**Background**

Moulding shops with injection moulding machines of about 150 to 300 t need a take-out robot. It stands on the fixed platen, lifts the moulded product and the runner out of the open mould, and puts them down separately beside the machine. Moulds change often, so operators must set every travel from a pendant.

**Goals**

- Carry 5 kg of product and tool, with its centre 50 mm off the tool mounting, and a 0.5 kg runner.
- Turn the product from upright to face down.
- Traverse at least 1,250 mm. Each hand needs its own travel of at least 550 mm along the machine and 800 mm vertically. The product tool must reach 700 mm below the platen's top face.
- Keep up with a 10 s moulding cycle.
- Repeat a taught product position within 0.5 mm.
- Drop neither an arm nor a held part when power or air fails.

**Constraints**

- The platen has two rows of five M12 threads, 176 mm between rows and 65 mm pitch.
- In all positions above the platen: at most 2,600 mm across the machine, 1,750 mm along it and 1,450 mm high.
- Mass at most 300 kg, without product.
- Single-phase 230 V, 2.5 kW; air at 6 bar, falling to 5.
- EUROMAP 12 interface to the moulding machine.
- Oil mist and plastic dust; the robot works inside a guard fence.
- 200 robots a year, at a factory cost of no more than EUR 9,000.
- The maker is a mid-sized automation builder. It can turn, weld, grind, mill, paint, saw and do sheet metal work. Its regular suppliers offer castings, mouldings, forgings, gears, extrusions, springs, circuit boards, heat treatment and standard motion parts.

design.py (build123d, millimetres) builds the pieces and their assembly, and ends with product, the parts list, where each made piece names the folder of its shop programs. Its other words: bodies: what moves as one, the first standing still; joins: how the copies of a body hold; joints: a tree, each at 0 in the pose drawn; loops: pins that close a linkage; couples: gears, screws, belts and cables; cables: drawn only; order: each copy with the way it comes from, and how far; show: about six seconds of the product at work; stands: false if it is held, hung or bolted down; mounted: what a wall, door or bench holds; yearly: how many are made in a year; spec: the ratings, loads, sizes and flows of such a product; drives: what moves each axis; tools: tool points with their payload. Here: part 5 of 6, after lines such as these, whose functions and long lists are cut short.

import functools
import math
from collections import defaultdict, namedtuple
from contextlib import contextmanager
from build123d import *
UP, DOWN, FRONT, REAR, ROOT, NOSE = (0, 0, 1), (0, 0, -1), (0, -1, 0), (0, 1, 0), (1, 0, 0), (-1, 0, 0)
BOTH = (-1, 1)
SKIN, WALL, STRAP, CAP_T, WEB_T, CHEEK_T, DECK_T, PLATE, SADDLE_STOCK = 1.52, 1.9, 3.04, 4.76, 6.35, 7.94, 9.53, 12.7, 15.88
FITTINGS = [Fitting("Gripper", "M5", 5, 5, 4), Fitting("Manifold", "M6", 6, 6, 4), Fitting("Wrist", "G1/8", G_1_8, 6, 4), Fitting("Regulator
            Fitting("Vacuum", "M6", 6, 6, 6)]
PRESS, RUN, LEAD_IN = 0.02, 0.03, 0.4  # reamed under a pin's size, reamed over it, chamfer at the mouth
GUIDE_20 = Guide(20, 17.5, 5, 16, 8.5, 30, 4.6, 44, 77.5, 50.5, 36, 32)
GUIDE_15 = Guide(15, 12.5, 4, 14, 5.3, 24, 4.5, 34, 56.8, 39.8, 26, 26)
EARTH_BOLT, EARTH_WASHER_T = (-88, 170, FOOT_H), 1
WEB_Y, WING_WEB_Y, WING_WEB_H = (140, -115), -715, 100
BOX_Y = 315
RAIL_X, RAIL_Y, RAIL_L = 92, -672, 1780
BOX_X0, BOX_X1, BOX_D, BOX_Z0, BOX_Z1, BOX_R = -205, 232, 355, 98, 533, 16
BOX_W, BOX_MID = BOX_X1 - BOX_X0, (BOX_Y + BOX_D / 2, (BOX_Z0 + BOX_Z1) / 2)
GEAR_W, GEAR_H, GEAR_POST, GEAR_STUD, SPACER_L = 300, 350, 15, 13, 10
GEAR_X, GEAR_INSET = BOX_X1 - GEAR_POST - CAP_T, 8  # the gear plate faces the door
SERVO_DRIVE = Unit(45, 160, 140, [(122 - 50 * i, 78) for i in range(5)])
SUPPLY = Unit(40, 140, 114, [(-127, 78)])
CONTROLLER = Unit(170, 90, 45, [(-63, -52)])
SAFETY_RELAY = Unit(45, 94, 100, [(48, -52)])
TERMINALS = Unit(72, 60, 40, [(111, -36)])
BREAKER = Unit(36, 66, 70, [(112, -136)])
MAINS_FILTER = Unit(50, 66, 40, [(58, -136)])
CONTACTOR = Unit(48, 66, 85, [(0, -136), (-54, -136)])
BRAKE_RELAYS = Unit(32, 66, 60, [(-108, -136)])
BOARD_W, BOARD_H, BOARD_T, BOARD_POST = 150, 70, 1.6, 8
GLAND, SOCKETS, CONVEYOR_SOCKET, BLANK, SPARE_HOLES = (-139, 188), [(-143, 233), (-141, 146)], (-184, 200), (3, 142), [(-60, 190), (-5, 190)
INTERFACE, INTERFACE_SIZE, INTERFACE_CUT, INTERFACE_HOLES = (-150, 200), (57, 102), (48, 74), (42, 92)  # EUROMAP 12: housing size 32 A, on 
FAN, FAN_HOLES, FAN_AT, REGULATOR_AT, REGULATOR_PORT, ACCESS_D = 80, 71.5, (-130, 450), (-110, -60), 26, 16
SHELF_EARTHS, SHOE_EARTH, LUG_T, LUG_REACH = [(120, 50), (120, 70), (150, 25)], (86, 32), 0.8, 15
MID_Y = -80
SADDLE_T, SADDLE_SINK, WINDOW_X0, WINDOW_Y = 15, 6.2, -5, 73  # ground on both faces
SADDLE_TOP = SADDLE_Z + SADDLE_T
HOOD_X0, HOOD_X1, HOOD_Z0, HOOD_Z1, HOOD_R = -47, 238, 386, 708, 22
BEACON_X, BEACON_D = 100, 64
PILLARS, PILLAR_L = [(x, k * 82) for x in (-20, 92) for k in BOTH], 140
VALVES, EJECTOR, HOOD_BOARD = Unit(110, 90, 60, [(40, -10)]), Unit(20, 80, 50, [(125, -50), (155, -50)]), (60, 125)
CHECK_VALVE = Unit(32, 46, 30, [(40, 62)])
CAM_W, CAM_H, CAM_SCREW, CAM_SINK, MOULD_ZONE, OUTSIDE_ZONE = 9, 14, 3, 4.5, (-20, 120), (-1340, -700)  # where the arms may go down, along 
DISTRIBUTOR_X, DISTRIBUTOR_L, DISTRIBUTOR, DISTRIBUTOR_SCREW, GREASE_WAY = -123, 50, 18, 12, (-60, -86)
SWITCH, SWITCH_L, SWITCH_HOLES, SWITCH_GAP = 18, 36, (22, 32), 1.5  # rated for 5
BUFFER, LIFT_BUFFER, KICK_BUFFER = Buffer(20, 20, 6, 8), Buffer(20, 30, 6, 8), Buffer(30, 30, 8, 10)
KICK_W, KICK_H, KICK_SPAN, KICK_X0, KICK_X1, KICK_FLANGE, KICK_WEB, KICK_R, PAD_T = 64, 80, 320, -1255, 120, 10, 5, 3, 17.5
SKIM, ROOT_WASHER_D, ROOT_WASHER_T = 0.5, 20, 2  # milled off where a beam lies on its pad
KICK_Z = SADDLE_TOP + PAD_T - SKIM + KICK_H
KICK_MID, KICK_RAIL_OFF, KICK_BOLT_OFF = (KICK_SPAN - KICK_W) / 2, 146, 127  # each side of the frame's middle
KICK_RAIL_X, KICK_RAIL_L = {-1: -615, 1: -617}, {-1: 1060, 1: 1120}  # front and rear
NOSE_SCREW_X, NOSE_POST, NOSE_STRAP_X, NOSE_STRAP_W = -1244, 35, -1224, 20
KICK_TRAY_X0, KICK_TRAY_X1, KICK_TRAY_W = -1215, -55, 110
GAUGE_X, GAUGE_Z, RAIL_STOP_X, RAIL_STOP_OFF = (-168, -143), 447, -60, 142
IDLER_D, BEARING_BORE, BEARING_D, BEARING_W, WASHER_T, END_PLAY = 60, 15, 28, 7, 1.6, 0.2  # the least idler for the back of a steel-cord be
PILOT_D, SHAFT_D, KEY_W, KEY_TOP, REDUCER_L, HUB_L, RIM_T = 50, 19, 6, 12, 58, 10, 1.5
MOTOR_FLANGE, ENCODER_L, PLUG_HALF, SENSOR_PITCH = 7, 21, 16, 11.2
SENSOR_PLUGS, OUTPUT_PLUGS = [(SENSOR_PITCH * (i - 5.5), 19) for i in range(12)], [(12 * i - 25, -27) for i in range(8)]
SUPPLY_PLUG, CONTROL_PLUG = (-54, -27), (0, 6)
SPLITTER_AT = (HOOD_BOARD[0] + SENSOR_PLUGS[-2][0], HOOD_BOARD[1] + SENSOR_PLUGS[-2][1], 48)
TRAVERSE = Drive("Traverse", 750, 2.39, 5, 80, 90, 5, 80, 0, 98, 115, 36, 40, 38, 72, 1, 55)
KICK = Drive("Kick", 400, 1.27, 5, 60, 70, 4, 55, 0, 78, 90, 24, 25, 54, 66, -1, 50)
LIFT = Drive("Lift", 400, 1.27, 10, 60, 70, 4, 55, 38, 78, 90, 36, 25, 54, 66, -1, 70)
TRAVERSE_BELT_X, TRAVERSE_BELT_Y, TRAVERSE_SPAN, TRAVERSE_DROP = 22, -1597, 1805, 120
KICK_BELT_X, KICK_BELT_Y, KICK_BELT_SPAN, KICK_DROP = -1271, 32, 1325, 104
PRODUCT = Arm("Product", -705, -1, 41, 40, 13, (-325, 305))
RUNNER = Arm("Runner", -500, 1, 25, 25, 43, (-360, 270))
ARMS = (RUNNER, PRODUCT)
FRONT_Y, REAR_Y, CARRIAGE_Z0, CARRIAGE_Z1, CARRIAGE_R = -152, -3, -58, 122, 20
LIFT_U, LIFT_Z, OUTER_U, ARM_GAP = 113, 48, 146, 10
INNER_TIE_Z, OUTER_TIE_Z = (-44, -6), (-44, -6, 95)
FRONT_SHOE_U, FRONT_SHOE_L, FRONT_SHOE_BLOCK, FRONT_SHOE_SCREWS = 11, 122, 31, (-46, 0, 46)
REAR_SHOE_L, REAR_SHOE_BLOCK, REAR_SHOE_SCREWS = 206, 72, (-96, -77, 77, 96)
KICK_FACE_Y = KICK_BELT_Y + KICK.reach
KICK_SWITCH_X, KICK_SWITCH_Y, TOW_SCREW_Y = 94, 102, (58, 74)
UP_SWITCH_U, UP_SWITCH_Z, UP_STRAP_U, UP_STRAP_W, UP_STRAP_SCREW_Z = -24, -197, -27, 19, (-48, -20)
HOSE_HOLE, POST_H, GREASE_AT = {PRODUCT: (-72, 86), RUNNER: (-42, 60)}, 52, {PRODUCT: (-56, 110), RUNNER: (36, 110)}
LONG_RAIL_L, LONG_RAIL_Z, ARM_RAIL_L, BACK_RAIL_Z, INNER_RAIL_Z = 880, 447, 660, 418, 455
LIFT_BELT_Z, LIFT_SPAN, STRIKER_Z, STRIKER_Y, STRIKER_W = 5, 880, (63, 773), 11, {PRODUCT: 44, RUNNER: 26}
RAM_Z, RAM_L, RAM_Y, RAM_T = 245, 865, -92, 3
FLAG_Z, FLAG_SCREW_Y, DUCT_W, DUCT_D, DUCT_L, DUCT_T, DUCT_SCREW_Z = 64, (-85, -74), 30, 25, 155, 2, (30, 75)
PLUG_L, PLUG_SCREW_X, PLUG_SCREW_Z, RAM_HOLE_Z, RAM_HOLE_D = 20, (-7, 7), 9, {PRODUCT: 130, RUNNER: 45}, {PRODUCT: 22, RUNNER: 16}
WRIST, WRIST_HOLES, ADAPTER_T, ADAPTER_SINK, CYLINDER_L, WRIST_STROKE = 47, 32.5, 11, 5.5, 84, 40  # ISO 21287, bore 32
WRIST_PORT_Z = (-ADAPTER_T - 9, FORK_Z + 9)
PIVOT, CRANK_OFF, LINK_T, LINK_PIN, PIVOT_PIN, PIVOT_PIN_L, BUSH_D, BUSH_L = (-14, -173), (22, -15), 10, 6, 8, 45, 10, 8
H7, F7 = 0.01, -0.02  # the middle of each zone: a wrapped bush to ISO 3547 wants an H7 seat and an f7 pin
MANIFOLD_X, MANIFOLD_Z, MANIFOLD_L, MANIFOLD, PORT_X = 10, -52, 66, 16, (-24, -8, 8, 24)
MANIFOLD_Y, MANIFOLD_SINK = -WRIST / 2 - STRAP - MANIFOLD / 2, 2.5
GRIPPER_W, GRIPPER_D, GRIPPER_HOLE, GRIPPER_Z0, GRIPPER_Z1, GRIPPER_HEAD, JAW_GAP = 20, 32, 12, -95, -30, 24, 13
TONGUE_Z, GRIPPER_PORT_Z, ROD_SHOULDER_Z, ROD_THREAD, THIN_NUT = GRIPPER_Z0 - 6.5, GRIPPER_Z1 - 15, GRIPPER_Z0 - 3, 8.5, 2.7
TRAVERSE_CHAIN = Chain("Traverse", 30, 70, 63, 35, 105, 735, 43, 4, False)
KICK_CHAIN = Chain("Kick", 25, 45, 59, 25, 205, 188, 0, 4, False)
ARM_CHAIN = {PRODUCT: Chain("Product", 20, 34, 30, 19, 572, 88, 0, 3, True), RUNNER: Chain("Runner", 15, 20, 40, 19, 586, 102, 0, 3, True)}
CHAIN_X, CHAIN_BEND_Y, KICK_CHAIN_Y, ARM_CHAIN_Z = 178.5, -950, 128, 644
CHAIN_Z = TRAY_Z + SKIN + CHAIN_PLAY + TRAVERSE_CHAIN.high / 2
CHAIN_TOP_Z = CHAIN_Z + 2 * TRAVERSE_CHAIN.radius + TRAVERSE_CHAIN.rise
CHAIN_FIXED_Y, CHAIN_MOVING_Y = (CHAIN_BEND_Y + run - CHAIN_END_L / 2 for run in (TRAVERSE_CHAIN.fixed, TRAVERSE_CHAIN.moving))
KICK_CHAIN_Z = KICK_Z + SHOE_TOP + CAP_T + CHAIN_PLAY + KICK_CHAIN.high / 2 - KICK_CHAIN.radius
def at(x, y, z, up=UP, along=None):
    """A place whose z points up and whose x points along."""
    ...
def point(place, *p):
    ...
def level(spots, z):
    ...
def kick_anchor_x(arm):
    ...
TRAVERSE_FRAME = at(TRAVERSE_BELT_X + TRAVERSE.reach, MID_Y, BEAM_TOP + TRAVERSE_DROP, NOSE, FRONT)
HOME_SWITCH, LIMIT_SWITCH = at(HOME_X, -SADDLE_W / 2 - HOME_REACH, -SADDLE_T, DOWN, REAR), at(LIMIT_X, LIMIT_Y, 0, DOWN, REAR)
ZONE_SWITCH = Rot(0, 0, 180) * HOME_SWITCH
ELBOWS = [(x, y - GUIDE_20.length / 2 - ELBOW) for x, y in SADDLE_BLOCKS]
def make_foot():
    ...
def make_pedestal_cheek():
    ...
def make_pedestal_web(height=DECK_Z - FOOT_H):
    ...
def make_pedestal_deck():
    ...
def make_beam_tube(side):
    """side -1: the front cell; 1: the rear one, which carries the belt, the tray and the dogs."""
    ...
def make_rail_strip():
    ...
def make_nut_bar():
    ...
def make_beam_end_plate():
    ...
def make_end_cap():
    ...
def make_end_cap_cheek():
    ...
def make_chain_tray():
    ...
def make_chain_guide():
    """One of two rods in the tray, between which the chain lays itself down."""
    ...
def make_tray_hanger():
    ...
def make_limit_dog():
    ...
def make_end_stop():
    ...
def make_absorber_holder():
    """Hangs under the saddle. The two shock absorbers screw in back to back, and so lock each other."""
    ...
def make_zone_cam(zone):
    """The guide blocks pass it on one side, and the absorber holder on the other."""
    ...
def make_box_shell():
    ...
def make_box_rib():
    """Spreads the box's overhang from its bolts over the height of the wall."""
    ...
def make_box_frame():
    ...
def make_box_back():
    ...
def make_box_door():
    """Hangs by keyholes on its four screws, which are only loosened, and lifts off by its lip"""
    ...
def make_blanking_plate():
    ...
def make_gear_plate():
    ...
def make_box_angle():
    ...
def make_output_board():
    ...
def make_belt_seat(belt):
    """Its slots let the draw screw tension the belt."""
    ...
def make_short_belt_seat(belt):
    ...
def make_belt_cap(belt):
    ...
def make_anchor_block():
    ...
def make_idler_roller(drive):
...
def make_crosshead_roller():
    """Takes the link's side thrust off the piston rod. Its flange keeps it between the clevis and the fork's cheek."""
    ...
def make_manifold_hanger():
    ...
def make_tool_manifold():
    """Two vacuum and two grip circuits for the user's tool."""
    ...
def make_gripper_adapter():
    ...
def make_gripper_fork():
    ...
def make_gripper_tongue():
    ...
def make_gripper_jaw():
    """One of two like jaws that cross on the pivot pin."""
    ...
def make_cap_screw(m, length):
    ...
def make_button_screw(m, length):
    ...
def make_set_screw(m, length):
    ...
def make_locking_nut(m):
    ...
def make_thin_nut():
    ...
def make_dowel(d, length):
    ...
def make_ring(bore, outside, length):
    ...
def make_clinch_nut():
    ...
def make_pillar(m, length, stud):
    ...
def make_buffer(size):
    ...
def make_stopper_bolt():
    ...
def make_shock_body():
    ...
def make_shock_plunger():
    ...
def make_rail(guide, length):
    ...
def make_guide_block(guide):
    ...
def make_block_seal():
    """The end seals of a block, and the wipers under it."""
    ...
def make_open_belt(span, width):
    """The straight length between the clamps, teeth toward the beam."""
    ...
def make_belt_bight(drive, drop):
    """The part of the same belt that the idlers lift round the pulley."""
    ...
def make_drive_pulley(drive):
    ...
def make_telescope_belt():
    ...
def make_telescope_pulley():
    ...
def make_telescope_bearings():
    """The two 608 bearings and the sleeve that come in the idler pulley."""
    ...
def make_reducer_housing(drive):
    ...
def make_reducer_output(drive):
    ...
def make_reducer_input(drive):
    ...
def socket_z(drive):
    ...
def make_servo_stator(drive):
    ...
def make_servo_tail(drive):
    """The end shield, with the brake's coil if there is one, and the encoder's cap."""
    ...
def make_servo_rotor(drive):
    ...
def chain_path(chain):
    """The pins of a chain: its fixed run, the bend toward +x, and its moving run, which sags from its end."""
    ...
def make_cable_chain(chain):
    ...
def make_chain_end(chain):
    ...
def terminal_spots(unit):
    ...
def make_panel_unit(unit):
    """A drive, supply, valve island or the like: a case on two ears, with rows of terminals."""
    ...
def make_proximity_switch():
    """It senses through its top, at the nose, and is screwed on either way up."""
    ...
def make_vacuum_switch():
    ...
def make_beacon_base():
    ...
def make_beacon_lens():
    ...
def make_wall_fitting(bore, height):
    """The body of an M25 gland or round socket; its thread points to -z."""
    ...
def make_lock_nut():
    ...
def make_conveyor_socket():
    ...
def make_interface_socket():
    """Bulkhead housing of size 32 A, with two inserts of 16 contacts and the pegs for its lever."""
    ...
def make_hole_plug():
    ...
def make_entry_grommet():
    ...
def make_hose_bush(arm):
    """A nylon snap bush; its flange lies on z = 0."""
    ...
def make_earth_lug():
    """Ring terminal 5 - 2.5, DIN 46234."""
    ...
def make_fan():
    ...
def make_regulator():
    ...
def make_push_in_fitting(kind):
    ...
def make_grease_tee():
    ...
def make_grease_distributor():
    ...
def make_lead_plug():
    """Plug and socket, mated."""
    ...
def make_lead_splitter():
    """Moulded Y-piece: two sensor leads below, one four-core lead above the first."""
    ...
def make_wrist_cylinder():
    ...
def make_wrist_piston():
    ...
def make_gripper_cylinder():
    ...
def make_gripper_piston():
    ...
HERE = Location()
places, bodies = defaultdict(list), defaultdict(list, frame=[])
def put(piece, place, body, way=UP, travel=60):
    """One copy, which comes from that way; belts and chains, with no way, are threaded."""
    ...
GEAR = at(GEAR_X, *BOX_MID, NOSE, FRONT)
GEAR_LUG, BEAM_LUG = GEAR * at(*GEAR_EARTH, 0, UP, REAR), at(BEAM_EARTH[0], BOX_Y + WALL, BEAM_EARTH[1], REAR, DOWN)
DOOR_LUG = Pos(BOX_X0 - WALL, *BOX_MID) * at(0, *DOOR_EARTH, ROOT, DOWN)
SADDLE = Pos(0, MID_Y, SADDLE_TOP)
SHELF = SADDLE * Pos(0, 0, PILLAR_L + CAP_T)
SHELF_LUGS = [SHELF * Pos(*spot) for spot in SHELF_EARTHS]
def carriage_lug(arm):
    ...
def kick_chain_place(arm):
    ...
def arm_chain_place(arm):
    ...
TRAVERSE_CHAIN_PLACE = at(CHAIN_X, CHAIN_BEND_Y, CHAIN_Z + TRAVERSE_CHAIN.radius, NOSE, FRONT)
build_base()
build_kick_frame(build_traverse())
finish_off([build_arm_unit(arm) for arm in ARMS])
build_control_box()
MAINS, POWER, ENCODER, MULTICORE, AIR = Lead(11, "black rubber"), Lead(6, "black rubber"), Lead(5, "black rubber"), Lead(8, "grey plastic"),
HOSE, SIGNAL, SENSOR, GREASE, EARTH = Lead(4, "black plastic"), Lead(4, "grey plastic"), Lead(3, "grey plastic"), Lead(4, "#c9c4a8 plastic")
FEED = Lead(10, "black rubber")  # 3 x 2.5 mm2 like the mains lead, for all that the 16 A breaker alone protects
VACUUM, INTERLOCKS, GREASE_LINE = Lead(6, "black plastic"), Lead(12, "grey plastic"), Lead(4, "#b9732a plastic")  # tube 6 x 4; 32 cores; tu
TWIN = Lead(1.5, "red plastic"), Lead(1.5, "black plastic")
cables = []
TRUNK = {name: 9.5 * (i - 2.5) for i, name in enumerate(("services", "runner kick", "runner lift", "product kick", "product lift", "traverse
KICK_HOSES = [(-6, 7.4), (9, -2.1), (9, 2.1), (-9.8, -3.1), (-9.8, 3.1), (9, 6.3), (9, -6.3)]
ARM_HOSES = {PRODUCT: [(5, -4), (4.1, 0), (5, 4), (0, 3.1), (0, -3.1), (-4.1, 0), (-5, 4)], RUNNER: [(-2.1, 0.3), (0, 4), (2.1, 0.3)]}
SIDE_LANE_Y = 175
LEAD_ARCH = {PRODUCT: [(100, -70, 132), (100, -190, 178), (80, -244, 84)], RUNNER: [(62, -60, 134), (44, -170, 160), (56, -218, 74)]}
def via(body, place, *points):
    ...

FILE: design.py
def beside(path, offset):
    """The path of one cable of a bundle, which keeps its place from the bundle's start on."""
    ways = [(b - a).normalized() for (_, a), (_, b) in zip(path, path[1:])]
    lane = [(path[0][0], path[0][1] + Vector(offset))]
    for (body, corner), way, after in zip(path[1:], ways, ways[1:] + ways[-1:]):
        lane.append((body, lane[-1][1] + way * ((corner - lane[-1][1]).dot(way + after) / way.dot(way + after))))
    return lane


def lay(lead, path):
    """A cable along straight runs, with its corners rounded."""
    runs = [b - a for (_, a), (_, b) in zip(path, path[1:])]
    ways = [run.normalized() for run in runs]
    wants = [0, *((100 if "chain" in body else (3.2 if a.dot(b) < 0.1 else 6) * lead.d) * math.tan(math.radians(a.get_angle(b)) / 2) for (body, _), a, b in zip(path[1:], ways, ways[1:])), 0]
    shares = [min(1, run.length / max(a + b, 1)) for run, a, b in zip(runs, wants, wants[1:])]
    through = [(*path[0], ways[0])]
    for i, (body, corner) in enumerate(path[1:], 1):
        reach = wants[i] * min(shares[i - 1:i + 1])
        for k, way in zip(BOTH, ways[i - 1:i + 1]):
            if (corner + way * (k * reach) - through[-1][1]).length > 1:
                through.append((body, corner + way * (k * reach), way))
    cables.append({"d": lead.d, "finish": lead.finish, "through": [[body, [round(v, 2) for v in p], [round(v, 4) for v in way]] for body, p, way in through]})


def terminal(unit, pole, copy=0):
    (x, y), (u, v) = unit.spots[copy], terminal_spots(unit)[pole]
    return x + u, y + v, unit.depth


def on_board(middle, spot):
    return middle[0] + spot[0], middle[1] + spot[1], BOARD_POST + BOARD_T


def rising(body, plate, spot, height):
    return via(body, plate, spot, (*spot[:2], height))


def from_lug(body, lug, height):
    return via(body, lug, (LUG_REACH, 0, 2.6), (LUG_REACH + 15, 0, 2.6), (LUG_REACH + 15, 0, height))


def link(lead, body, plate, a, b, height):
    lay(lead, rising(body, plate, a, height) + rising(body, plate, b, height)[::-1])


def trunk(name, row):
    """From inside the control box, along the tray and through the traverse chain into the hood."""
    chain, start = TRAVERSE_CHAIN, BOX_Y + 36 + TRUNK[name] - TRUNK["services"]
    sag = chain_path(chain)[-14::3]
    path = (via("frame", HERE, (CHAIN_X, start, CHAIN_Z), (CHAIN_X, CHAIN_FIXED_Y, CHAIN_Z))
            + via("traverse chain", TRAVERSE_CHAIN_PLACE, *[(chain.radius, k * chain.radius, 0) for k in BOTH], *level(sag, 0))
            + via("traverse", HERE, (CHAIN_X, CHAIN_MOVING_Y + 40, CHAIN_TOP_Z)))
    return beside(path, (TRUNK[name], 0, 4.5 * row))


def from_box(spot, name, row):
    lane, height = trunk(name, row), 215 + TRUNK[name]
    return rising("frame", GEAR, spot, height) + via("frame", HERE, (GEAR_X - height, lane[0][1].Y, lane[0][1].Z)) + lane


def from_amplifier(axis, lead):
    row = 1 if lead is POWER else -1
    return from_box(terminal(SERVO_DRIVE, 3 + 2 * row, list(TRUNK).index(axis) - 1), axis, row)


def kick_lane(arm, across, outward):
    """From the hood, along the kick tray and through the kick chain to the carriage."""
    s, r, car, anchor = arm.side, KICK_CHAIN.radius, f"{arm.name.lower()} kick", kick_anchor_x(arm)
    low, x = KICK_CHAIN_Z - r, CHAIN_X - 18 * s
    if arm is PRODUCT:
        tray = [(anchor + 120, KICK_CHAIN_Y, low), (anchor + 220, SIDE_LANE_Y, low + 20), (x, SIDE_LANE_Y, low + 20), (x, 115, CHAIN_TOP_Z)]
    else:
        tray = [(anchor - 60, KICK_CHAIN_Y, low), (anchor - 60, SIDE_LANE_Y, low), (KICK_TRAY_X1 + 20, SIDE_LANE_Y, low), (x, SIDE_LANE_Y, CHAIN_TOP_Z)]
    path = (via(car, kick_chain_place(arm), (-KICK_CHAIN.moving - 34, r, 0)) + via(f"{car} chain", kick_chain_place(arm), (r, r, 0), (r, -r, 0))
            + via("traverse", HERE, (anchor, KICK_CHAIN_Y, low), *tray, (x, 30, CHAIN_TOP_Z)))
    return beside(path, (0, across, outward))[::-1]


def arm_lane(arm, n):
    """On from the kick chain, over the head of the arm and down inside its second stage to the hole at its foot."""
    name, r, (x, z) = arm.name.lower(), ARM_CHAIN[arm].radius, HOSE_HOLE[arm]
    here, second, y = Pos(arm.x, 0, KICK_Z), Pos(arm.x, 0, RAM_Z), point(arm_chain_place(arm), 0, 0, 0)[1]
    inside, out = RAM_Y + (arm.tube - 5) / 2, RAM_HOLE_Z[arm]
    below = via(f"{name} kick", here, (-2 * r, y, 150), (-2 * r, y, z), (x, REAR_Y - 12, z), *([(x, 50, z), (x, 86, 62)] if arm is PRODUCT else [(x, 70, z)]))
    above = (below[:1] + via(f"{name} telescope chain", arm_chain_place(arm), (r, -r, 0), (r, r, 0))
             + via(f"{name} telescope", second, (0, y, RAM_L + 15), (0, inside, RAM_L - 25), (0, inside, out), (0, RAM_Y + arm.tube + DUCT_D / 2, out), (0, RAM_Y + arm.tube + DUCT_D / 2, 20)))
    offset, (across, outward) = (*ARM_HOSES[arm][n], 0), KICK_HOSES[n]
    return kick_lane(arm, arm.side * across, outward) + beside(below, offset)[:0:-1] + beside(above, offset)


def from_shelf(spot, n):
    """Over the edge of the valve shelf, and down to the hood's rear opening."""
    x, y, height = 186 + 9 * (n % 5), 62 + 8 * (n // 5), 78 + 5 * n
    return rising("traverse", SHELF, spot, height) + via("traverse", SHELF, (x, y, height), (x, y, -PILLAR_L + 8))


def wire_control_box():
    gland, lifts = Pos(GLAND[0], BOX_Y, GLAND[1]), (1, 3)
    lay(MAINS, via("frame", gland, (0, -62, 8 - GLAND[1]), (0, -62, 0), (0, 70, 0)) + rising("frame", GEAR, terminal(TERMINALS, 7), 270)[::-1])
    mains = [(terminal(TERMINALS, 0), terminal(BREAKER, 0), 150), (terminal(BREAKER, 3), terminal(MAINS_FILTER, 3), 110),
             (terminal(MAINS_FILTER, 2), terminal(CONTACTOR, 0), 125), (terminal(CONTACTOR, 5), terminal(CONTACTOR, 3, 1), 125),
             (terminal(CONTACTOR, 5, 1), terminal(SERVO_DRIVE, 16), 262), (terminal(MAINS_FILTER, 0), terminal(SUPPLY, 0), 250),
             *((terminal(SERVO_DRIVE, 10, n), terminal(SERVO_DRIVE, 16, n + 1), 178) for n in range(4))]
    stop = [(terminal(SUPPLY, 3), terminal(SAFETY_RELAY, 8), 158), (terminal(SAFETY_RELAY, 6), terminal(CONTROLLER, 9), 120),
            *((terminal(SAFETY_RELAY, n), terminal(CONTACTOR, 1, n), 142 + 6 * n) for n in range(2))]
    feedback = [(terminal(SAFETY_RELAY, 2), terminal(CONTACTOR, 4), 136), (terminal(CONTACTOR, 4), terminal(CONTACTOR, 4, 1), 105), (terminal(CONTACTOR, 4, 1), terminal(SAFETY_RELAY, 3), 154)]
    brakes = [(terminal(SUPPLY, 1), terminal(CONTACTOR, 2), 170), (terminal(CONTACTOR, 3), terminal(CONTACTOR, 2, 1), 100), (terminal(CONTACTOR, 0, 1), terminal(BRAKE_RELAYS, 0), 105),
              *((terminal(SERVO_DRIVE, 7, lift), terminal(BRAKE_RELAYS, 2 + n), 175) for n, lift in enumerate(lifts)),
              *((terminal(BRAKE_RELAYS, 4 + n), terminal(SERVO_DRIVE, 9, lift), 184) for n, lift in enumerate(lifts))]
    control = [(terminal(SUPPLY, 2), terminal(CONTROLLER, 10), 135), *((terminal(CONTROLLER, 19 - 2 * n), terminal(SERVO_DRIVE, 0, n), 165) for n in range(5))]
    for lead, links in ((FEED, mains), (SIGNAL, stop + feedback + brakes + control)):
        for a, b, height in links:
            link(lead, "frame", GEAR, a, b, height)
    (pendant, spare), near, far = SOCKETS, (BOX_Y + 45, BOX_Y + 10), (BOX_Y + BOX_D - 70, BOX_Y + BOX_D)
    for lead, spot, (x, z), ys, height in (
            (SIGNAL, terminal(SAFETY_RELAY, 7), (pendant[0], pendant[1] + 4), near, 275), (ENCODER, terminal(CONTROLLER, 8), (pendant[0], pendant[1] - 4), near, 282),
            (SIGNAL, terminal(SAFETY_RELAY, 4), (INTERFACE[0], INTERFACE[1] + 20), far, 290), (INTERLOCKS, terminal(CONTROLLER, 1), INTERFACE, far, 280),
            (ENCODER, terminal(CONTROLLER, 4), spare, near, 290), (ENCODER, terminal(CONTROLLER, 3), CONVEYOR_SOCKET, (BOX_Y + 45, BOX_Y), 380)):
        lay(lead, rising("frame", GEAR, spot, height) + via("frame", HERE, *[(x, y, z) for y in ys]))
    lay(EARTH, rising("frame", GEAR, terminal(TERMINALS, 4), 190) + from_lug("frame", GEAR_LUG, 190)[::-1])
    for pole, lug, height in ((5, BEAM_LUG, 160), (6, DOOR_LUG, 300)):
        lay(EARTH, rising("frame", GEAR, terminal(TERMINALS, pole), height) + from_lug("frame", lug, 40)[::-1])
    fan = Pos(FAN_AT[0] + FAN / 2, BOX_Y + BOX_D - 14, FAN_AT[1] - 25)
    for n, lead in enumerate(TWIN):
        lay(lead, rising("frame", GEAR, terminal(SUPPLY, 14 + n), 150) + via("frame", fan, (25, 0, 2 * n), (0, 0, 2 * n)))


def lay_grease_lines():
    """From the distributor to each traverse block: down through the saddle, or under it to the two at its front edge."""
    outlets = (-1, 4), (-1, 14), (1, 4), (-1, 9), (1, 14), (1, 9)
    for (x, y), (k, z) in zip(ELBOWS, outlets):
        if abs(y) > WINDOW_Y:
            u, v, low = GREASE_WAY[0] + math.copysign(2.2, x), GREASE_WAY[1], -SADDLE_T - 4
            way = [(DISTRIBUTOR_X, v, z), (u, v, z + 8), (u, v, low - 4), (u, y, low), (x, y, low)]
        elif x > 0:
            way = [(DISTRIBUTOR_X, 68, z), (-50, 68, z), (-20, 68, z + 20), (x - 14, 68, z + 20), *([(x, y, z + 20)] if y > 0 else [(x - 14, 44, z), (x, y, z)]), (x, y, -SADDLE_T - 4)]
        else:
            way = [(DISTRIBUTOR_X, y, z), (x, y, 14), (x, y, -SADDLE_T - 4)]
        lay(GREASE_LINE, via("traverse", SADDLE, (DISTRIBUTOR_X, k * DISTRIBUTOR_L / 2, z), *way))


def wire_hood():
    body, motor = "traverse", TRAVERSE_FRAME * Pos(0, 0, -REDUCER_L)
    for lead, z in zip((POWER, ENCODER), socket_z(TRAVERSE)):
        lay(lead, from_amplifier(body, lead)[:-1] + via(body, motor, (62, -62, z), (62, TRAVERSE.frame / 2 + 4, z), (8, TRAVERSE.frame / 2 + 4, z)))
    regulator = Pos(BOX_X1 + WALL + REGULATOR_PORT, BOX_MID[0] + REGULATOR_AT[0], BOX_MID[1] + REGULATOR_AT[1])
    signals, air = from_box(terminal(CONTROLLER, 6), "services", -1), trunk("services", 1)
    air = via("frame", regulator, (0, -26, 0), (0, -120, 0)) + [("frame", air[0][1] + Vector(FRONT) * 250)] + air[1:]
    for lead, path, y, spot, height in ((MULTICORE, signals, -75, on_board(HOOD_BOARD, CONTROL_PLUG), 150), (AIR, air, -88, terminal(VALVES, 4), 100)):
        lay(lead, path[:-1] + via(body, SHELF, (CHAIN_X + TRUNK["services"], y, -PILLAR_L), (215, y - 10, -90), (215, y - 40, height)) + rising(body, SHELF, spot, height)[::-1])
    for lead, name, spot, x, end in ((SIGNAL, "24 V", terminal(SUPPLY, 5), 226, rising(body, SHELF, on_board(HOOD_BOARD, SUPPLY_PLUG), 158)),
                                     (EARTH, "earth", terminal(TERMINALS, 3), 231, from_lug(body, SHELF_LUGS[-1], 30))):
        lay(lead, from_box(spot, name, 0)[:-1] + via(body, HERE, (CHAIN_X + TRUNK[name], MID_Y - 48, CHAIN_TOP_Z), (x, MID_Y - 48, SADDLE_TOP + 60), (x, MID_Y - 48, end[-1][1].Z)) + end[::-1])
    for n in range(2):
        link(HOSE, body, SHELF, terminal(VALVES, 5 + 6 * n), terminal(EJECTOR, 0, n), 80)
        link(HOSE, body, SHELF, terminal(VALVES, n), terminal(CHECK_VALVE, n), 88 + 5 * n)
    wrist_coils = [(x + k * 2.5, y, z) for x, y, z in [terminal(VALVES, 6)] for k in BOTH]
    for n, spot in enumerate(wrist_coils + [terminal(VALVES, 7 + i) for i in range(3)] + [terminal(EJECTOR, 3, i) for i in range(2)]):
        link(SENSOR, body, SHELF, on_board(HOOD_BOARD, OUTPUT_PLUGS[n]), spot, 73)
    plug = Pos(CHAIN_X - 5, MID_Y - 88, CHAIN_TOP_Z + 50)  # parted from below before the hood comes off
    put("Lead plug", plug, body, DOWN, 100)
    for n, (k, lead) in enumerate(zip(BOTH, TWIN)):
        (x, y), pole = OUTPUT_PLUGS[-1], 4 * k
        lay(lead, rising(body, SHELF, on_board(HOOD_BOARD, (x + 1.25 * k, y)), 64 + k) + via(body, SHELF, (200, -70 + pole, 64 + k))
            + via(body, plug, (26, 18 + pole, -30), (pole, 0, -30), (pole, 0, 0)))
        lay(lead, via(body, plug, (pole, 0, 0), (pole, 0, 215 + pole)) + via(body, Pos(BEACON_X + pole, MID_Y, HOOD_Z1), (0, 0, pole - 25), (0, 0, SKIN)))
    lay(SIGNAL, from_box(terminal(CONTROLLER, 7), "pressure", 0)[:4] + via("frame", HERE, (CHAIN_X + TRUNK["pressure"], BOX_Y - 20, CHAIN_Z))
        + via("frame", regulator, (-70, -90, 30), (0, -90, 30), (14, -50, 14), (14, -20, 14)))

    def into_hood(n, spot):
        """Up the front kick beam, across its top and in at the foot of the hood's front."""
        x, y, z = RAIL_STOP_X - 11 - 5 * (n % 3), 2 * MID_Y - KICK_BELT_Y + 5 * (n % 3), KICK_Z + 4 + 5 * (n // 3)
        return (via(body, HERE, (x, MID_Y - KICK_SPAN / 2 - 12, z), (x, y, z), (HOOD_X0 + 26 - 5 * (n // 3), y, z))
                + via(body, SHELF, (HOOD_X0 + 26, y - MID_Y, 90 + 6 * n)) + rising(body, SHELF, spot, 90 + 6 * n)[::-1])

    home, limit = SADDLE * HOME_SWITCH, via(body, SADDLE * LIMIT_SWITCH, (SWITCH_L, 0, 9), (SWITCH_L + 34, 0, 9))
    lay(SENSOR, via(body, home, (5, -4, 0), (5, -4, -30)) + into_hood(0, on_board(HOOD_BOARD, SENSOR_PLUGS[0])))
    lay(SENSOR, limit + via(body, SHELF, (184, -60, -PILLAR_L + 20), (184, -60, 108)) + rising(body, SHELF, on_board(HOOD_BOARD, SENSOR_PLUGS[1]), 108)[::-1])
    lay(SENSOR, via(body, SADDLE * ZONE_SWITCH, (SWITCH_L, 0, 9)) + via(body, SADDLE, (63, 62, -SADDLE_T - 9), (63, 62, 125), (180, 54, 125))
        + via(body, SHELF, (180, 54, 114)) + rising(body, SHELF, on_board(HOOD_BOARD, SENSOR_PLUGS[4]), 114)[::-1])
    for n in range(2):
        gauge = at(GAUGE_X[n], MID_Y - KICK_SPAN / 2, GAUGE_Z, FRONT)
        port = [(11.5, 6, 12), (34, 6, 12)] if n else [(0, -15, 12), (0, -28, 12), (62, -28, 12)]
        lay(SENSOR, via(body, gauge, (0, 15, 8), (0, 28, 8)) + into_hood(5 - 3 * n, on_board(HOOD_BOARD, SENSOR_PLUGS[2 + n])))
        lay(HOSE, via(body, gauge, *port) + into_hood(1 + 3 * n, terminal(EJECTOR, 1, n)))


def wire_arm(arm):
    name, s, n0 = arm.name.lower(), arm.side, 5 * ARMS.index(arm)
    car, ram, here = f"{name} kick", f"{name} telescope", Pos(arm.x, 0, KICK_Z)
    plugs = [on_board(HOOD_BOARD, spot) for spot in SENSOR_PLUGS[5 + 3 * ARMS.index(arm):]]

    def carried(*points):
        return via(car, here, *[(s * u, y, z) for u, y, z in points])

    for k, lead, kick_z, lift_z in zip(BOTH, (POWER, ENCODER), socket_z(KICK), socket_z(LIFT)):
        u, y, z = arm.kick - 37, KICK_FACE_Y + REDUCER_L - kick_z, KICK_DROP + KICK.frame / 2 + 4
        lay(lead, from_amplifier(car, lead) + kick_lane(arm, 3.5, 3.5 * k) + carried((u, y, 52), (u, y, z), (arm.kick - 8, y, z)))
        arch = carried((arm.kick + 76 + 3 * k, 66, 78 + 4 * k), (112 + 4 * k, 30, 140), *[(u + 7.5 * k, y, z) for u, y, z in LEAD_ARCH[arm]])
        u, y = LIFT_U - LIFT.frame / 2 - 4, FRONT_Y - PLATE - REDUCER_L + lift_z
        tail = [(u, y, LIFT_Z + 8)] if lead is POWER else [(u - 4, y + 35, LIFT_Z + 18), (u, y + 4, LIFT_Z + 2)]
        (_, top), (_, foot) = arch[-2:]
        plug = foot + (top - foot).normalized() * 2 * PLUG_HALF
        lay(lead, from_amplifier(f"{name} lift", lead) + kick_lane(arm, -3.5, 3.5 * k) + arch[:-1] + [(car, plug)])
        lay(lead, [(car, plug), arch[-1]] + carried(*tail))
        put("Lead plug", at(*plug, tuple(top - foot), tuple((top - foot).cross(Vector(REAR)))), car, [round(v, 4) for v in (top - foot).normalized()])

    switch, edge, inside = arm.kick + KICK_SWITCH_X, arm.kick - REAR_SHOE_L / 2, REAR_Y - 9  # the arm-up lead runs down inside the rear plate, clear of the buffer
    lay(SENSOR, from_shelf(plugs[0], n0) + kick_lane(arm, 0, 7.5) + carried((arm.kick + 58, 90, 52), (arm.kick + 74, 50, 52), (arm.kick + 74, 35, 46), (switch, 35, 46), (switch, KICK_SWITCH_Y - SWITCH_L, 46)))
    lay(SENSOR, from_shelf(plugs[1], n0 + 1) + kick_lane(arm, 0, -7.5) + carried(
        (edge - 4, 110, 44), (edge - 4, inside, 44), (edge + 6, inside, 10), (edge + 6, inside, -90), (UP_SWITCH_U, 0, -115), (UP_SWITCH_U, 0, UP_SWITCH_Z + SWITCH_L)))

    (x, y), lug = SHELF_EARTHS[ARMS.index(arm)], SHELF_LUGS[ARMS.index(arm)]
    lay(EARTH, via("traverse", lug, (LUG_REACH, 0, 2.6)) + from_shelf((x + 2 * LUG_REACH, y, 2.6), 14 + ARMS.index(arm)) + kick_lane(arm, 14 * s, 0)
        + via(car, carriage_lug(arm), (84, 0, 16), (45, 0, 2.6), (LUG_REACH, 0, 2.6)))

    x, z = GREASE_AT[arm]
    for k in BOTH:
        end, y = s * FRONT_SHOE_U + k * (FRONT_SHOE_BLOCK + GUIDE_15.length / 2), MID_Y - KICK_RAIL_OFF
        bow = [(x + 10, -182, 82), (end + 14, -200, 82)] if end - x > 80 else [(x + 3 * k, FRONT_Y - PLATE - 9, 70)]
        tail = [(end - 6 * k, y - 34, 46), (end - 6 * k, y - 34, 18), (end - 6 * k, y - 16, 18)] if k == s else [(end + 17 * k, y + 6, 48), (end + 17 * k, y + 6, 18), (end, y + 6, 18)]
        lay(GREASE, via(car, here, (x + 3 * k, FRONT_Y - PLATE - 7, z - 5), *bow, *tail))

    hand = Pos(arm.x, RAM_Y + arm.tube / 2, RAM_Z)
    behind, port = arm.tube / 2 + DUCT_D / 2, WRIST / 2 + 10
    if arm is PRODUCT:
        for spot in plugs[2:4]:
            lay(SENSOR, rising("traverse", SHELF, spot, SPLITTER_AT[2]))
        ends = [(SIGNAL, SPLITTER_AT, [(0, behind, 0), (36, 28, -14), (WRIST / 2 - 2, 7, -45)])]
        ends += [(HOSE, terminal(CHECK_VALVE, 2 + i), [(0, behind + 4 * k, 8), (6 * i, 68, z), (0, port, z)]) for i, (k, z) in enumerate(zip((1, -1), WRIST_PORT_Z))]
        for i, (u, spot) in enumerate(zip(PORT_X, (terminal(EJECTOR, 2), terminal(EJECTOR, 2, 1), terminal(VALVES, 2), terminal(VALVES, 3)))):
            x, z, hose = MANIFOLD_X + u, 9 - 5.2 * (i // 2), VACUUM if u < 0 else HOSE
            ends.append((hose, spot, [(0, behind, z - 6), (30 + 6 * i, behind, z - 4), (30 + 6 * i, -30 + 8 * i, z + 2), (x, MANIFOLD_Y, z), (x, MANIFOLD_Y, MANIFOLD_Z + 18)]))
            lay(hose, via(ram, hand, (x, MANIFOLD_Y, MANIFOLD_Z - 18), (x, MANIFOLD_Y, MANIFOLD_Z - 36), (x + u / 2 + 4, MANIFOLD_Y - 4, MANIFOLD_Z - 56 - 3 * i)))
    else:
        z, port = GRIPPER_PORT_Z, GRIPPER_D / 2 + 10
        ends = [(SIGNAL, plugs[2], [(0, behind, 4), (22, 18, -20), (20, -18, -45), (0, -18.5, -59), (0, -18.5, GRIPPER_Z0 + 26)]),
                (HOSE, terminal(VALVES, 9), [(0, 30, 0), (0, 50, z), (0, port, z)]),
                (HOSE, terminal(VALVES, 10), [(8, 22, 8), (24, 6, 4), (16, -48, -14), (0, -48, z), (0, -port, z)])]
    for n, (lead, spot, tail) in enumerate(ends):
        lay(lead, from_shelf(spot, n0 + 2 + n) + arm_lane(arm, n) + via(ram, hand, *tail))


wire_control_box()
lay_grease_lines()
wire_hood()
for each in ARMS:
    wire_arm(each)


def copies(name, shape):
    return [place * shape for place in places[name]]


if __name__ == "__main__":
    assembly = Compound(children=[
        *copies("Foot", make_foot()),  # Foot
        *copies("Pedestal cheek", make_pedestal_cheek()),  # Pedestal cheek
        *copies("Pedestal web", make_pedestal_web()),  # Pedestal web
        *copies("Wing web", make_pedestal_web(WING_WEB_H)),  # Wing web
        *copies("Pedestal deck", make_pedestal_deck()),  # Pedestal deck
        *copies("Front beam tube", make_beam_tube(-1)),  # Front beam tube
        *copies("Rear beam tube", make_beam_tube(1)),  # Rear beam tube
        *copies("Rail strip", make_rail_strip()),  # Rail strip
        *copies("Nut bar", make_nut_bar()),  # Nut bar
        *copies("Beam end plate", make_beam_end_plate()),  # Beam end plate
        *copies("End cap", make_end_cap()),  # End cap
        *copies("End cap cheek", make_end_cap_cheek()),  # End cap cheek
        *copies("Chain tray", make_chain_tray()),  # Chain tray
        *copies("Chain guide", make_chain_guide()),  # Chain guide
        *copies("Tray hanger", make_tray_hanger()),  # Tray hanger
        *copies("Limit dog", make_limit_dog()),  # Limit dog
        *copies("Box shell", make_box_shell()),  # Box shell
        *copies("Box rib", make_box_rib()),  # Box rib
        *copies("Box frame", make_box_frame()),  # Box frame
        *copies("Box back", make_box_back()),  # Box back
        *copies("Box door", make_box_door()),  # Box door
        *copies("Blanking plate", make_blanking_plate()),  # Blanking plate
        *copies("Gear plate", make_gear_plate()),  # Gear plate
        *copies("Box angle", make_box_angle()),  # Box angle
        *copies("Output board", make_output_board()),  # Output board
        *copies("Belt seat", make_belt_seat(LIFT.belt)),  # Belt seat
        *copies("Wide belt seat", make_belt_seat(TRAVERSE.belt)),  # Wide belt seat
        *copies("Short belt seat", make_short_belt_seat(KICK.belt)),  # Short belt seat
        *copies("Short wide belt seat", make_short_belt_seat(TRAVERSE.belt)),  # Short wide belt seat
        *copies("Belt cap", make_belt_cap(LIFT.belt)),  # Belt cap
        *copies("Wide belt cap", make_belt_cap(TRAVERSE.belt)),  # Wide belt cap
        *copies("Anchor block", make_anchor_block()),  # Anchor block
        *copies("Idler roller", make_idler_roller(LIFT)),  # Idler roller
        *copies("Wide idler roller", make_idler_roller(TRAVERSE)),  # Wide idler roller
        *copies("Traverse idler axle", make_idler_axle(TRAVERSE)),  # Traverse idler axle
        *copies("Kick idler axle", make_idler_axle(KICK)),  # Kick idler axle
        *copies("Lift idler axle", make_idler_axle(LIFT)),  # Lift idler axle
        *copies("Saddle", make_saddle()),  # Saddle
        *copies("Traverse motor mount", make_traverse_mount()),  # Traverse motor mount
        *copies("End stop", make_end_stop()),  # End stop
        *copies("Absorber holder", make_absorber_holder()),  # Absorber holder
        *copies("Mould zone cam", make_zone_cam(MOULD_ZONE)),  # Mould zone cam
        *copies("Outside zone cam", make_zone_cam(OUTSIDE_ZONE)),  # Outside zone cam
        *copies("Limit strap", make_limit_strap()),  # Limit strap
        *copies("Root stop", make_root_stop()),  # Root stop
        *copies("Valve shelf", make_valve_shelf()),  # Valve shelf
        *copies("Hood", make_hood()),  # Hood
        *copies("Hood front", make_hood_front()),  # Hood front
        *copies("Hood back", make_hood_back()),  # Hood back
        *copies("Kick pad", make_kick_pad()),  # Kick pad
        *copies("Front kick beam", make_kick_beam(-1)),  # Front kick beam
        *copies("Rear kick beam", make_kick_beam(1)),  # Rear kick beam
        *copies("Nose tie", make_nose_tie()),  # Nose tie
        *copies("Nose strap", make_nose_strap()),  # Nose strap
        *copies("Nose cap", make_nose_cap()),  # Nose cap
        *copies("Nose cheek", make_nose_cheek()),  # Nose cheek
        *copies("Kick tray", make_kick_tray()),  # Kick tray
        *copies("Tow bracket", make_tow_bracket()),  # Tow bracket
        *copies("Inner tie plate", make_tie_plate(INNER_TIE_Z)),  # Inner tie plate
        *copies("Outer tie plate", make_tie_plate(OUTER_TIE_Z)),  # Outer tie plate
        *copies("Front shoe", make_front_shoe()),  # Front shoe
        *copies("Rear shoe", make_rear_shoe()),  # Rear shoe
        *copies("Kick motor mount", make_kick_mount()),  # Kick motor mount
        *copies("Kick motor cover", make_kick_cover()),  # Kick motor cover
        *copies("Tow strap", make_tow_strap()),  # Tow strap
        *copies("Switch strap", make_switch_strap()),  # Switch strap

        *copies("Product front plate", make_front_plate(PRODUCT)),  # Product front plate
        *copies("Runner front plate", make_front_plate(RUNNER)),  # Runner front plate
        *copies("Product rear plate", make_rear_plate(PRODUCT)),  # Product rear plate
        *copies("Runner rear plate", make_rear_plate(RUNNER)),  # Runner rear plate
        *copies("Product lift cover", make_lift_cover(PRODUCT)),  # Product lift cover
        *copies("Runner lift cover", make_lift_cover(RUNNER)),  # Runner lift cover
        *copies("Product chain post", make_chain_post(PRODUCT)),  # Product chain post
        *copies("Runner chain post", make_chain_post(RUNNER)),  # Runner chain post
        *copies("Product first stage", make_first_stage(PRODUCT)),  # Product first stage
        *copies("Runner first stage", make_first_stage(RUNNER)),  # Runner first stage
        *copies("Product head bridge", make_head_bridge(PRODUCT)),  # Product head bridge
        *copies("Runner head bridge", make_head_bridge(RUNNER)),  # Runner head bridge
        *copies("Product foot bridge", make_foot_bridge(PRODUCT)),  # Product foot bridge
        *copies("Runner foot bridge", make_foot_bridge(RUNNER)),  # Runner foot bridge
        *copies("Stage catch", make_stage_catch()),  # Stage catch
        *copies("Product striker", make_striker(PRODUCT)),  # Product striker
        *copies("Runner striker", make_striker(RUNNER)),  # Runner striker
        *copies("Product second stage", make_second_stage(PRODUCT)),  # Product second stage
        *copies("Runner second stage", make_second_stage(RUNNER)),  # Runner second stage
        *copies("Product slide plate", make_slide_plate(PRODUCT)),  # Product slide plate
        *copies("Runner slide plate", make_slide_plate(RUNNER)),  # Runner slide plate
        *copies("Pulley housing", make_pulley_housing()),  # Pulley housing
        *copies("Grip base", make_grip_base()),  # Grip base
        *copies("Grip nut plate", make_grip_nut_plate()),  # Grip nut plate
        *copies("Grip spacer", make_grip_spacer()),  # Grip spacer
        *copies("Belt grip", make_belt_grip(1)),  # Belt grip
        *copies("Tapped belt grip", make_belt_grip(2)),  # Tapped belt grip
        *copies("Arm flag", make_arm_flag()),  # Arm flag
        *copies("Hose duct", make_hose_duct()),  # Hose duct
        *copies("Wrist adapter", make_wrist_adapter()),  # Wrist adapter
        *copies("Wrist fork", make_wrist_fork()),  # Wrist fork
        *copies("Wrist knuckle", make_wrist_knuckle()),  # Wrist knuckle
        *copies("Tool plate", make_tool_plate()),  # Tool plate
        *copies("Wrist link", make_wrist_link()),  # Wrist link
        *copies("Rod clevis", make_rod_clevis()),  # Rod clevis
        *copies("Crosshead roller", make_crosshead_roller()),  # Crosshead roller
        *copies("Manifold hanger", make_manifold_hanger()),  # Manifold hanger
        *copies("Tool manifold", make_tool_manifold()),  # Tool manifold
        *copies("Gripper adapter", make_gripper_adapter()),  # Gripper adapter
        *copies("Gripper fork", make_gripper_fork()),  # Gripper fork
        *copies("Gripper tongue", make_gripper_tongue()),  # Gripper tongue
        *copies("Gripper jaw", make_gripper_jaw()),  # Gripper jaw
        *copies("Bright pulley housing", make_pulley_housing()),  # Bright pulley housing
        *copies("Traverse rail", make_rail(GUIDE_20, RAIL_L)),  # Traverse rail
        *copies("Traverse block", make_guide_block(GUIDE_20)),  # Traverse block
        *copies("Traverse block seal", make_block_seal()),  # Traverse block seal
        *copies("Kick rail", make_rail(GUIDE_15, KICK_RAIL_L[-1])),  # Kick rail
        *copies("Long kick rail", make_rail(GUIDE_15, KICK_RAIL_L[1])),  # Long kick rail
        *copies("Long arm rail", make_rail(GUIDE_15, LONG_RAIL_L)),  # Long arm rail
        *copies("Arm rail", make_rail(GUIDE_15, ARM_RAIL_L)),  # Arm rail
        *copies("Guide block", make_guide_block(GUIDE_15)),  # Guide block
        *copies("Traverse servo stator", make_servo_stator(TRAVERSE)),  # Traverse servo stator
        *copies("Traverse servo encoder", make_servo_tail(TRAVERSE)),  # Traverse servo encoder
        *copies("Traverse servo rotor", make_servo_rotor(TRAVERSE)),  # Traverse servo rotor
        *copies("Traverse reducer housing", make_reducer_housing(TRAVERSE)),  # Traverse reducer housing
        *copies("Traverse reducer input", make_reducer_input(TRAVERSE)),  # Traverse reducer input
        *copies("Traverse reducer output", make_reducer_output(TRAVERSE)),  # Traverse reducer output
        *copies("Traverse pulley", make_drive_pulley(TRAVERSE)),  # Traverse pulley
        *copies("Kick servo stator", make_servo_stator(KICK)),  # Kick servo stator
        *copies("Kick servo encoder", make_servo_tail(KICK)),  # Kick servo encoder
        *copies("Kick servo rotor", make_servo_rotor(KICK)),  # Kick servo rotor
        *copies("Kick reducer housing", make_reducer_housing(KICK)),  # Kick reducer housing
        *copies("Kick reducer input", make_reducer_input(KICK)),  # Kick reducer input
        *copies("Kick reducer output", make_reducer_output(KICK)),  # Kick reducer output
        *copies("Kick pulley", make_drive_pulley(KICK)),  # Kick pulley
        *copies("Lift servo stator", make_servo_stator(LIFT)),  # Lift servo stator
        *copies("Lift servo brake and encoder", make_servo_tail(LIFT)),  # Lift servo brake and encoder
        *copies("Lift servo rotor", make_servo_rotor(LIFT)),  # Lift servo rotor
        *copies("Lift reducer housing", make_reducer_housing(LIFT)),  # Lift reducer housing
        *copies("Lift reducer input", make_reducer_input(LIFT)),  # Lift reducer input
        *copies("Lift reducer output", make_reducer_output(LIFT)),  # Lift reducer output
        *copies("Lift pulley", make_drive_pulley(LIFT)),  # Lift pulley
        *copies("Traverse belt", make_open_belt(TRAVERSE_SPAN, TRAVERSE.belt)),  # Traverse belt
        *copies("Traverse belt bight", make_belt_bight(TRAVERSE, TRAVERSE_DROP)),  # Traverse belt bight
        *copies("Kick belt", make_open_belt(KICK_BELT_SPAN, KICK.belt)),  # Kick belt
        *copies("Kick belt bight", make_belt_bight(KICK, KICK_DROP)),  # Kick belt bight
        *copies("Lift belt", make_open_belt(LIFT_SPAN, LIFT.belt)),  # Lift belt
        *copies("Product lift belt bight", make_belt_bight(LIFT, LIFT_U - PRODUCT.half)),  # Product lift belt bight
        *copies("Runner lift belt bight", make_belt_bight(LIFT, LIFT_U - RUNNER.half)),  # Runner lift belt bight
        *copies("Telescope belt", make_telescope_belt()),  # Telescope belt
        *copies("Telescope pulley", make_telescope_pulley()),  # Telescope pulley
        *copies("Telescope pulley bearings", make_telescope_bearings()),  # Telescope pulley bearings
        *copies("Idler bearing inner ring", make_ring(BEARING_BORE, 19.2, BEARING_W)),  # Idler bearing inner ring
        *copies("Idler bearing outer ring", make_ring(19.8, BEARING_D, BEARING_W)),  # Idler bearing outer ring
        *copies("Traverse cable chain", make_cable_chain(TRAVERSE_CHAIN)),  # Traverse cable chain
        *copies("Traverse chain end", make_chain_end(TRAVERSE_CHAIN)),  # Traverse chain end
        *copies("Kick cable chain", make_cable_chain(KICK_CHAIN)),  # Kick cable chain
        *copies("Kick chain end", make_chain_end(KICK_CHAIN)),  # Kick chain end
        *copies("Product cable chain", make_cable_chain(ARM_CHAIN[PRODUCT])),  # Product cable chain
        *copies("Product chain end", make_chain_end(ARM_CHAIN[PRODUCT])),  # Product chain end
        *copies("Runner cable chain", make_cable_chain(ARM_CHAIN[RUNNER])),  # Runner cable chain
        *copies("Runner chain end", make_chain_end(ARM_CHAIN[RUNNER])),  # Runner chain end
        *copies("Wrist cylinder", make_wrist_cylinder()),  # Wrist cylinder
        *copies("Wrist piston rod", make_wrist_piston()),  # Wrist piston rod
        *copies("Wrist bush", make_ring(PIVOT_PIN + RUN, BUSH_D + 2 * PRESS, BUSH_L)),  # Wrist bush
        *copies("Wrist pivot pin", make_dowel(PIVOT_PIN + F7, PIVOT_PIN_L)),  # Wrist pivot pin
        *copies("Stopper bolt, thread lock", make_stopper_bolt()),  # Stopper bolt, thread lock
        *copies("Gripper cylinder", make_gripper_cylinder()),  # Gripper cylinder
        *copies("Gripper piston rod", make_gripper_piston()),  # Gripper piston rod
        *copies("Gripper push-in fitting", make_push_in_fitting(FITTINGS[0])),  # Gripper push-in fitting
        *copies("Manifold push-in fitting", make_push_in_fitting(FITTINGS[1])),  # Manifold push-in fitting
        *copies("Wrist push-in fitting", make_push_in_fitting(FITTINGS[2])),  # Wrist push-in fitting
        *copies("Regulator push-in fitting", make_push_in_fitting(FITTINGS[3])),  # Regulator push-in fitting
        *copies("Vacuum push-in fitting", make_push_in_fitting(FITTINGS[4])),  # Vacuum push-in fitting
        *copies("Servo drive", make_panel_unit(SERVO_DRIVE)),  # Servo drive
        *copies("Power supply", make_panel_unit(SUPPLY)),  # Power supply
        *copies("Controller", make_panel_unit(CONTROLLER)),  # Controller
        *copies("Breaker", make_panel_unit(BREAKER)),  # Breaker
        *copies("Mains filter", make_panel_unit(MAINS_FILTER)),  # Mains filter
        *copies("Contactor", make_panel_unit(CONTACTOR)),  # Contactor
        *copies("Safety relay", make_panel_unit(SAFETY_RELAY)),  # Safety relay
        *copies("Brake relays", make_panel_unit(BRAKE_RELAYS)),  # Brake relays
        *copies("Terminal strip", make_panel_unit(TERMINALS)),  # Terminal strip
        *copies("Valve island", make_panel_unit(VALVES)),  # Valve island
        *copies("Vacuum ejector", make_panel_unit(EJECTOR)),  # Vacuum ejector
        *copies("Wrist check valve", make_panel_unit(CHECK_VALVE)),  # Wrist check valve
        *copies("Proximity switch", make_proximity_switch()),  # Proximity switch
        *copies("Limit switch", make_proximity_switch()),  # Limit switch
        *copies("Grease tee", make_grease_tee()),  # Grease tee
        *copies("Grease distributor", make_grease_distributor()),  # Grease distributor
        *copies("Lead plug", make_lead_plug()),  # Lead plug
        *copies("Lead splitter", make_lead_splitter()),  # Lead splitter
        *copies("Tension screw, thread lock", make_cap_screw(5, 60)),  # Tension screw, thread lock
        *copies("Vacuum switch", make_vacuum_switch()),  # Vacuum switch
        *copies("Beacon base", make_beacon_base()),  # Beacon base
        *copies("Beacon lens", make_beacon_lens()),  # Beacon lens
        *copies("Mains gland", make_wall_fitting(13, 26)),  # Mains gland
        *copies("Round socket", make_wall_fitting(18, 12)),  # Round socket
        *copies("Lock nut M25", make_lock_nut()),  # Lock nut M25
        *copies("Interface socket", make_interface_socket()),  # Interface socket
        *copies("Conveyor socket", make_conveyor_socket()),  # Conveyor socket
        *copies("Hole plug", make_hole_plug()),  # Hole plug
        *copies("Entry grommet", make_entry_grommet()),  # Entry grommet
        *copies("Product hose bush", make_hose_bush(PRODUCT)),  # Product hose bush
        *copies("Runner hose bush", make_hose_bush(RUNNER)),  # Runner hose bush
        *copies("Earth lug", make_earth_lug()),  # Earth lug
        *copies("Serrated lock washer", make_ring(5.3, 10, LUG_T)),  # Serrated lock washer
        *copies("Serrated lock washer M12", make_ring(13, 20.5, EARTH_WASHER_T)),  # Serrated lock washer M12
        *copies("Fan", make_fan()),  # Fan
        *copies("Filter regulator", make_regulator()),  # Filter regulator
        *copies("Buffer", make_buffer(BUFFER)),  # Buffer
        *copies("Lift buffer", make_buffer(LIFT_BUFFER)),  # Lift buffer
        *copies("Kick buffer", make_buffer(KICK_BUFFER)),  # Kick buffer
        *copies("Shock absorber", make_shock_body()),  # Shock absorber
        *copies("Shock absorber plunger", make_shock_plunger()),  # Shock absorber plunger
        *copies("Buffer post", make_pillar(KICK_BUFFER.thread, NOSE_POST, 8)),  # Buffer post
        *copies("Shelf pillar", make_pillar(6, PILLAR_L, 8)),  # Shelf pillar
        *copies("Board post", make_pillar(3, BOARD_POST, 5)),  # Board post
        *copies("Gear plate stud", make_pillar(5, GEAR_POST, GEAR_STUD)),  # Gear plate stud
        *copies("Spacer", make_ring(4.3, 10, SPACER_L)),  # Spacer
        *copies("Clinch nut", make_clinch_nut()),  # Clinch nut
        *copies("Idler washer", make_ring(8.5, 18, WASHER_T)),  # Idler washer
        *copies("Washer M5", make_ring(5.3, 10, 1)),  # Washer M5
        *copies("Washer M10", make_ring(10.5, ROOT_WASHER_D, ROOT_WASHER_T)),  # Washer M10
        *copies("Thin nut M5", make_thin_nut()),  # Thin nut M5
        *copies("Set screw", make_set_screw(4, 4)),  # Set screw
        *copies("Set screw, thread lock", make_set_screw(4, 5)),  # Set screw, thread lock
        *copies("Rod stud, thread lock", make_set_screw(8, 16)),  # Rod stud, thread lock
        *copies("Locking nut M3", make_locking_nut(3)),  # Locking nut M3
        *copies("Locking nut M4", make_locking_nut(4)),  # Locking nut M4
        *copies("Locking nut M5", make_locking_nut(5)),  # Locking nut M5
        *copies("Button screw M3x5, thread lock", make_button_screw(3, 5)),  # Button screw M3x5, thread lock
        *copies("Button screw M4x8", make_button_screw(4, 8)),  # Button screw M4x8
        *copies("Button screw M4x8, thread lock", make_button_screw(4, 8)),  # Button screw M4x8, thread lock
        *copies("Button screw M4x10", make_button_screw(4, 10)),  # Button screw M4x10
        *copies("Button screw M4x12", make_button_screw(4, 12)),  # Button screw M4x12
        *copies("Button screw M4x35", make_button_screw(4, 35)),  # Button screw M4x35
        *copies("Button screw M5x8", make_button_screw(5, 8)),  # Button screw M5x8
        *copies("Button screw M5x8, thread lock", make_button_screw(5, 8)),  # Button screw M5x8, thread lock
        *copies("Button screw M5x10", make_button_screw(5, 10)),  # Button screw M5x10
        *copies("Button screw M5x10, thread lock", make_button_screw(5, 10)),  # Button screw M5x10, thread lock
        *copies("Button screw M5x12", make_button_screw(5, 12)),  # Button screw M5x12
        *copies("Button screw M5x16, thread lock", make_button_screw(5, 16)),  # Button screw M5x16, thread lock
        *copies("Cap screw M3x6", make_cap_screw(3, 6)),  # Cap screw M3x6
        *copies("Cap screw M3x6, thread lock", make_cap_screw(3, 6)),  # Cap screw M3x6, thread lock
        *copies("Cap screw M3x12", make_cap_screw(3, 12)),  # Cap screw M3x12
        *copies("Cap screw M3x12, thread lock", make_cap_screw(3, 12)),  # Cap screw M3x12, thread lock
        *copies("Cap screw M3x16", make_cap_screw(3, 16)),  # Cap screw M3x16
        *copies("Cap screw M3x16, thread lock", make_cap_screw(3, 16)),  # Cap screw M3x16, thread lock
        *copies("Cap screw M3x20", make_cap_screw(3, 20)),  # Cap screw M3x20
        *copies("Cap screw M3x30", make_cap_screw(3, 30)),  # Cap screw M3x30
        *copies("Cap screw M3x45", make_cap_screw(3, 45)),  # Cap screw M3x45
        *copies("Cap screw M4x8, thread lock", make_cap_screw(4, 8)),  # Cap screw M4x8, thread lock
        *copies("Cap screw M4x10, thread lock", make_cap_screw(4, 10)),  # Cap screw M4x10, thread lock
        *copies("Cap screw M4x12, thread lock", make_cap_screw(4, 12)),  # Cap screw M4x12, thread lock
        *copies("Cap screw M4x14, thread lock", make_cap_screw(4, 14)),  # Cap screw M4x14, thread lock
        *copies("Cap screw M4x16", make_cap_screw(4, 16)),  # Cap screw M4x16
        *copies("Cap screw M4x16, thread lock", make_cap_screw(4, 16)),  # Cap screw M4x16, thread lock
        *copies("Cap screw M4x18", make_cap_screw(4, 18)),  # Cap screw M4x18
        *copies("Cap screw M4x20", make_cap_screw(4, 20)),  # Cap screw M4x20
        *copies("Cap screw M4x25", make_cap_screw(4, 25)),  # Cap screw M4x25
        *copies("Cap screw M4x30", make_cap_screw(4, 30)),  # Cap screw M4x30
        *copies("Cap screw M4x35", make_cap_screw(4, 35)),  # Cap screw M4x35
        *copies("Cap screw M4x40", make_cap_screw(4, 40)),  # Cap screw M4x40
        *copies("Cap screw M5x10, thread lock", make_cap_screw(5, 10)),  # Cap screw M5x10, thread lock
        *copies("Cap screw M5x14, thread lock", make_cap_screw(5, 14)),  # Cap screw M5x14, thread lock
        *copies("Cap screw M5x16", make_cap_screw(5, 16)),  # Cap screw M5x16
        *copies("Cap screw M5x16, thread lock", make_cap_screw(5, 16)),  # Cap screw M5x16, thread lock
        *copies("Cap screw M5x20", make_cap_screw(5, 20)),  # Cap screw M5x20
        *copies("Cap screw M5x20, thread lock", make_cap_screw(5, 20)),  # Cap screw M5x20, thread lock
        *copies("Cap screw M5x25", make_cap_screw(5, 25)),  # Cap screw M5x25
        *copies("Cap screw M5x25, thread lock", make_cap_screw(5, 25)),  # Cap screw M5x25, thread lock
        *copies("Cap screw M5x30, thread lock", make_cap_screw(5, 30)),  # Cap screw M5x30, thread lock
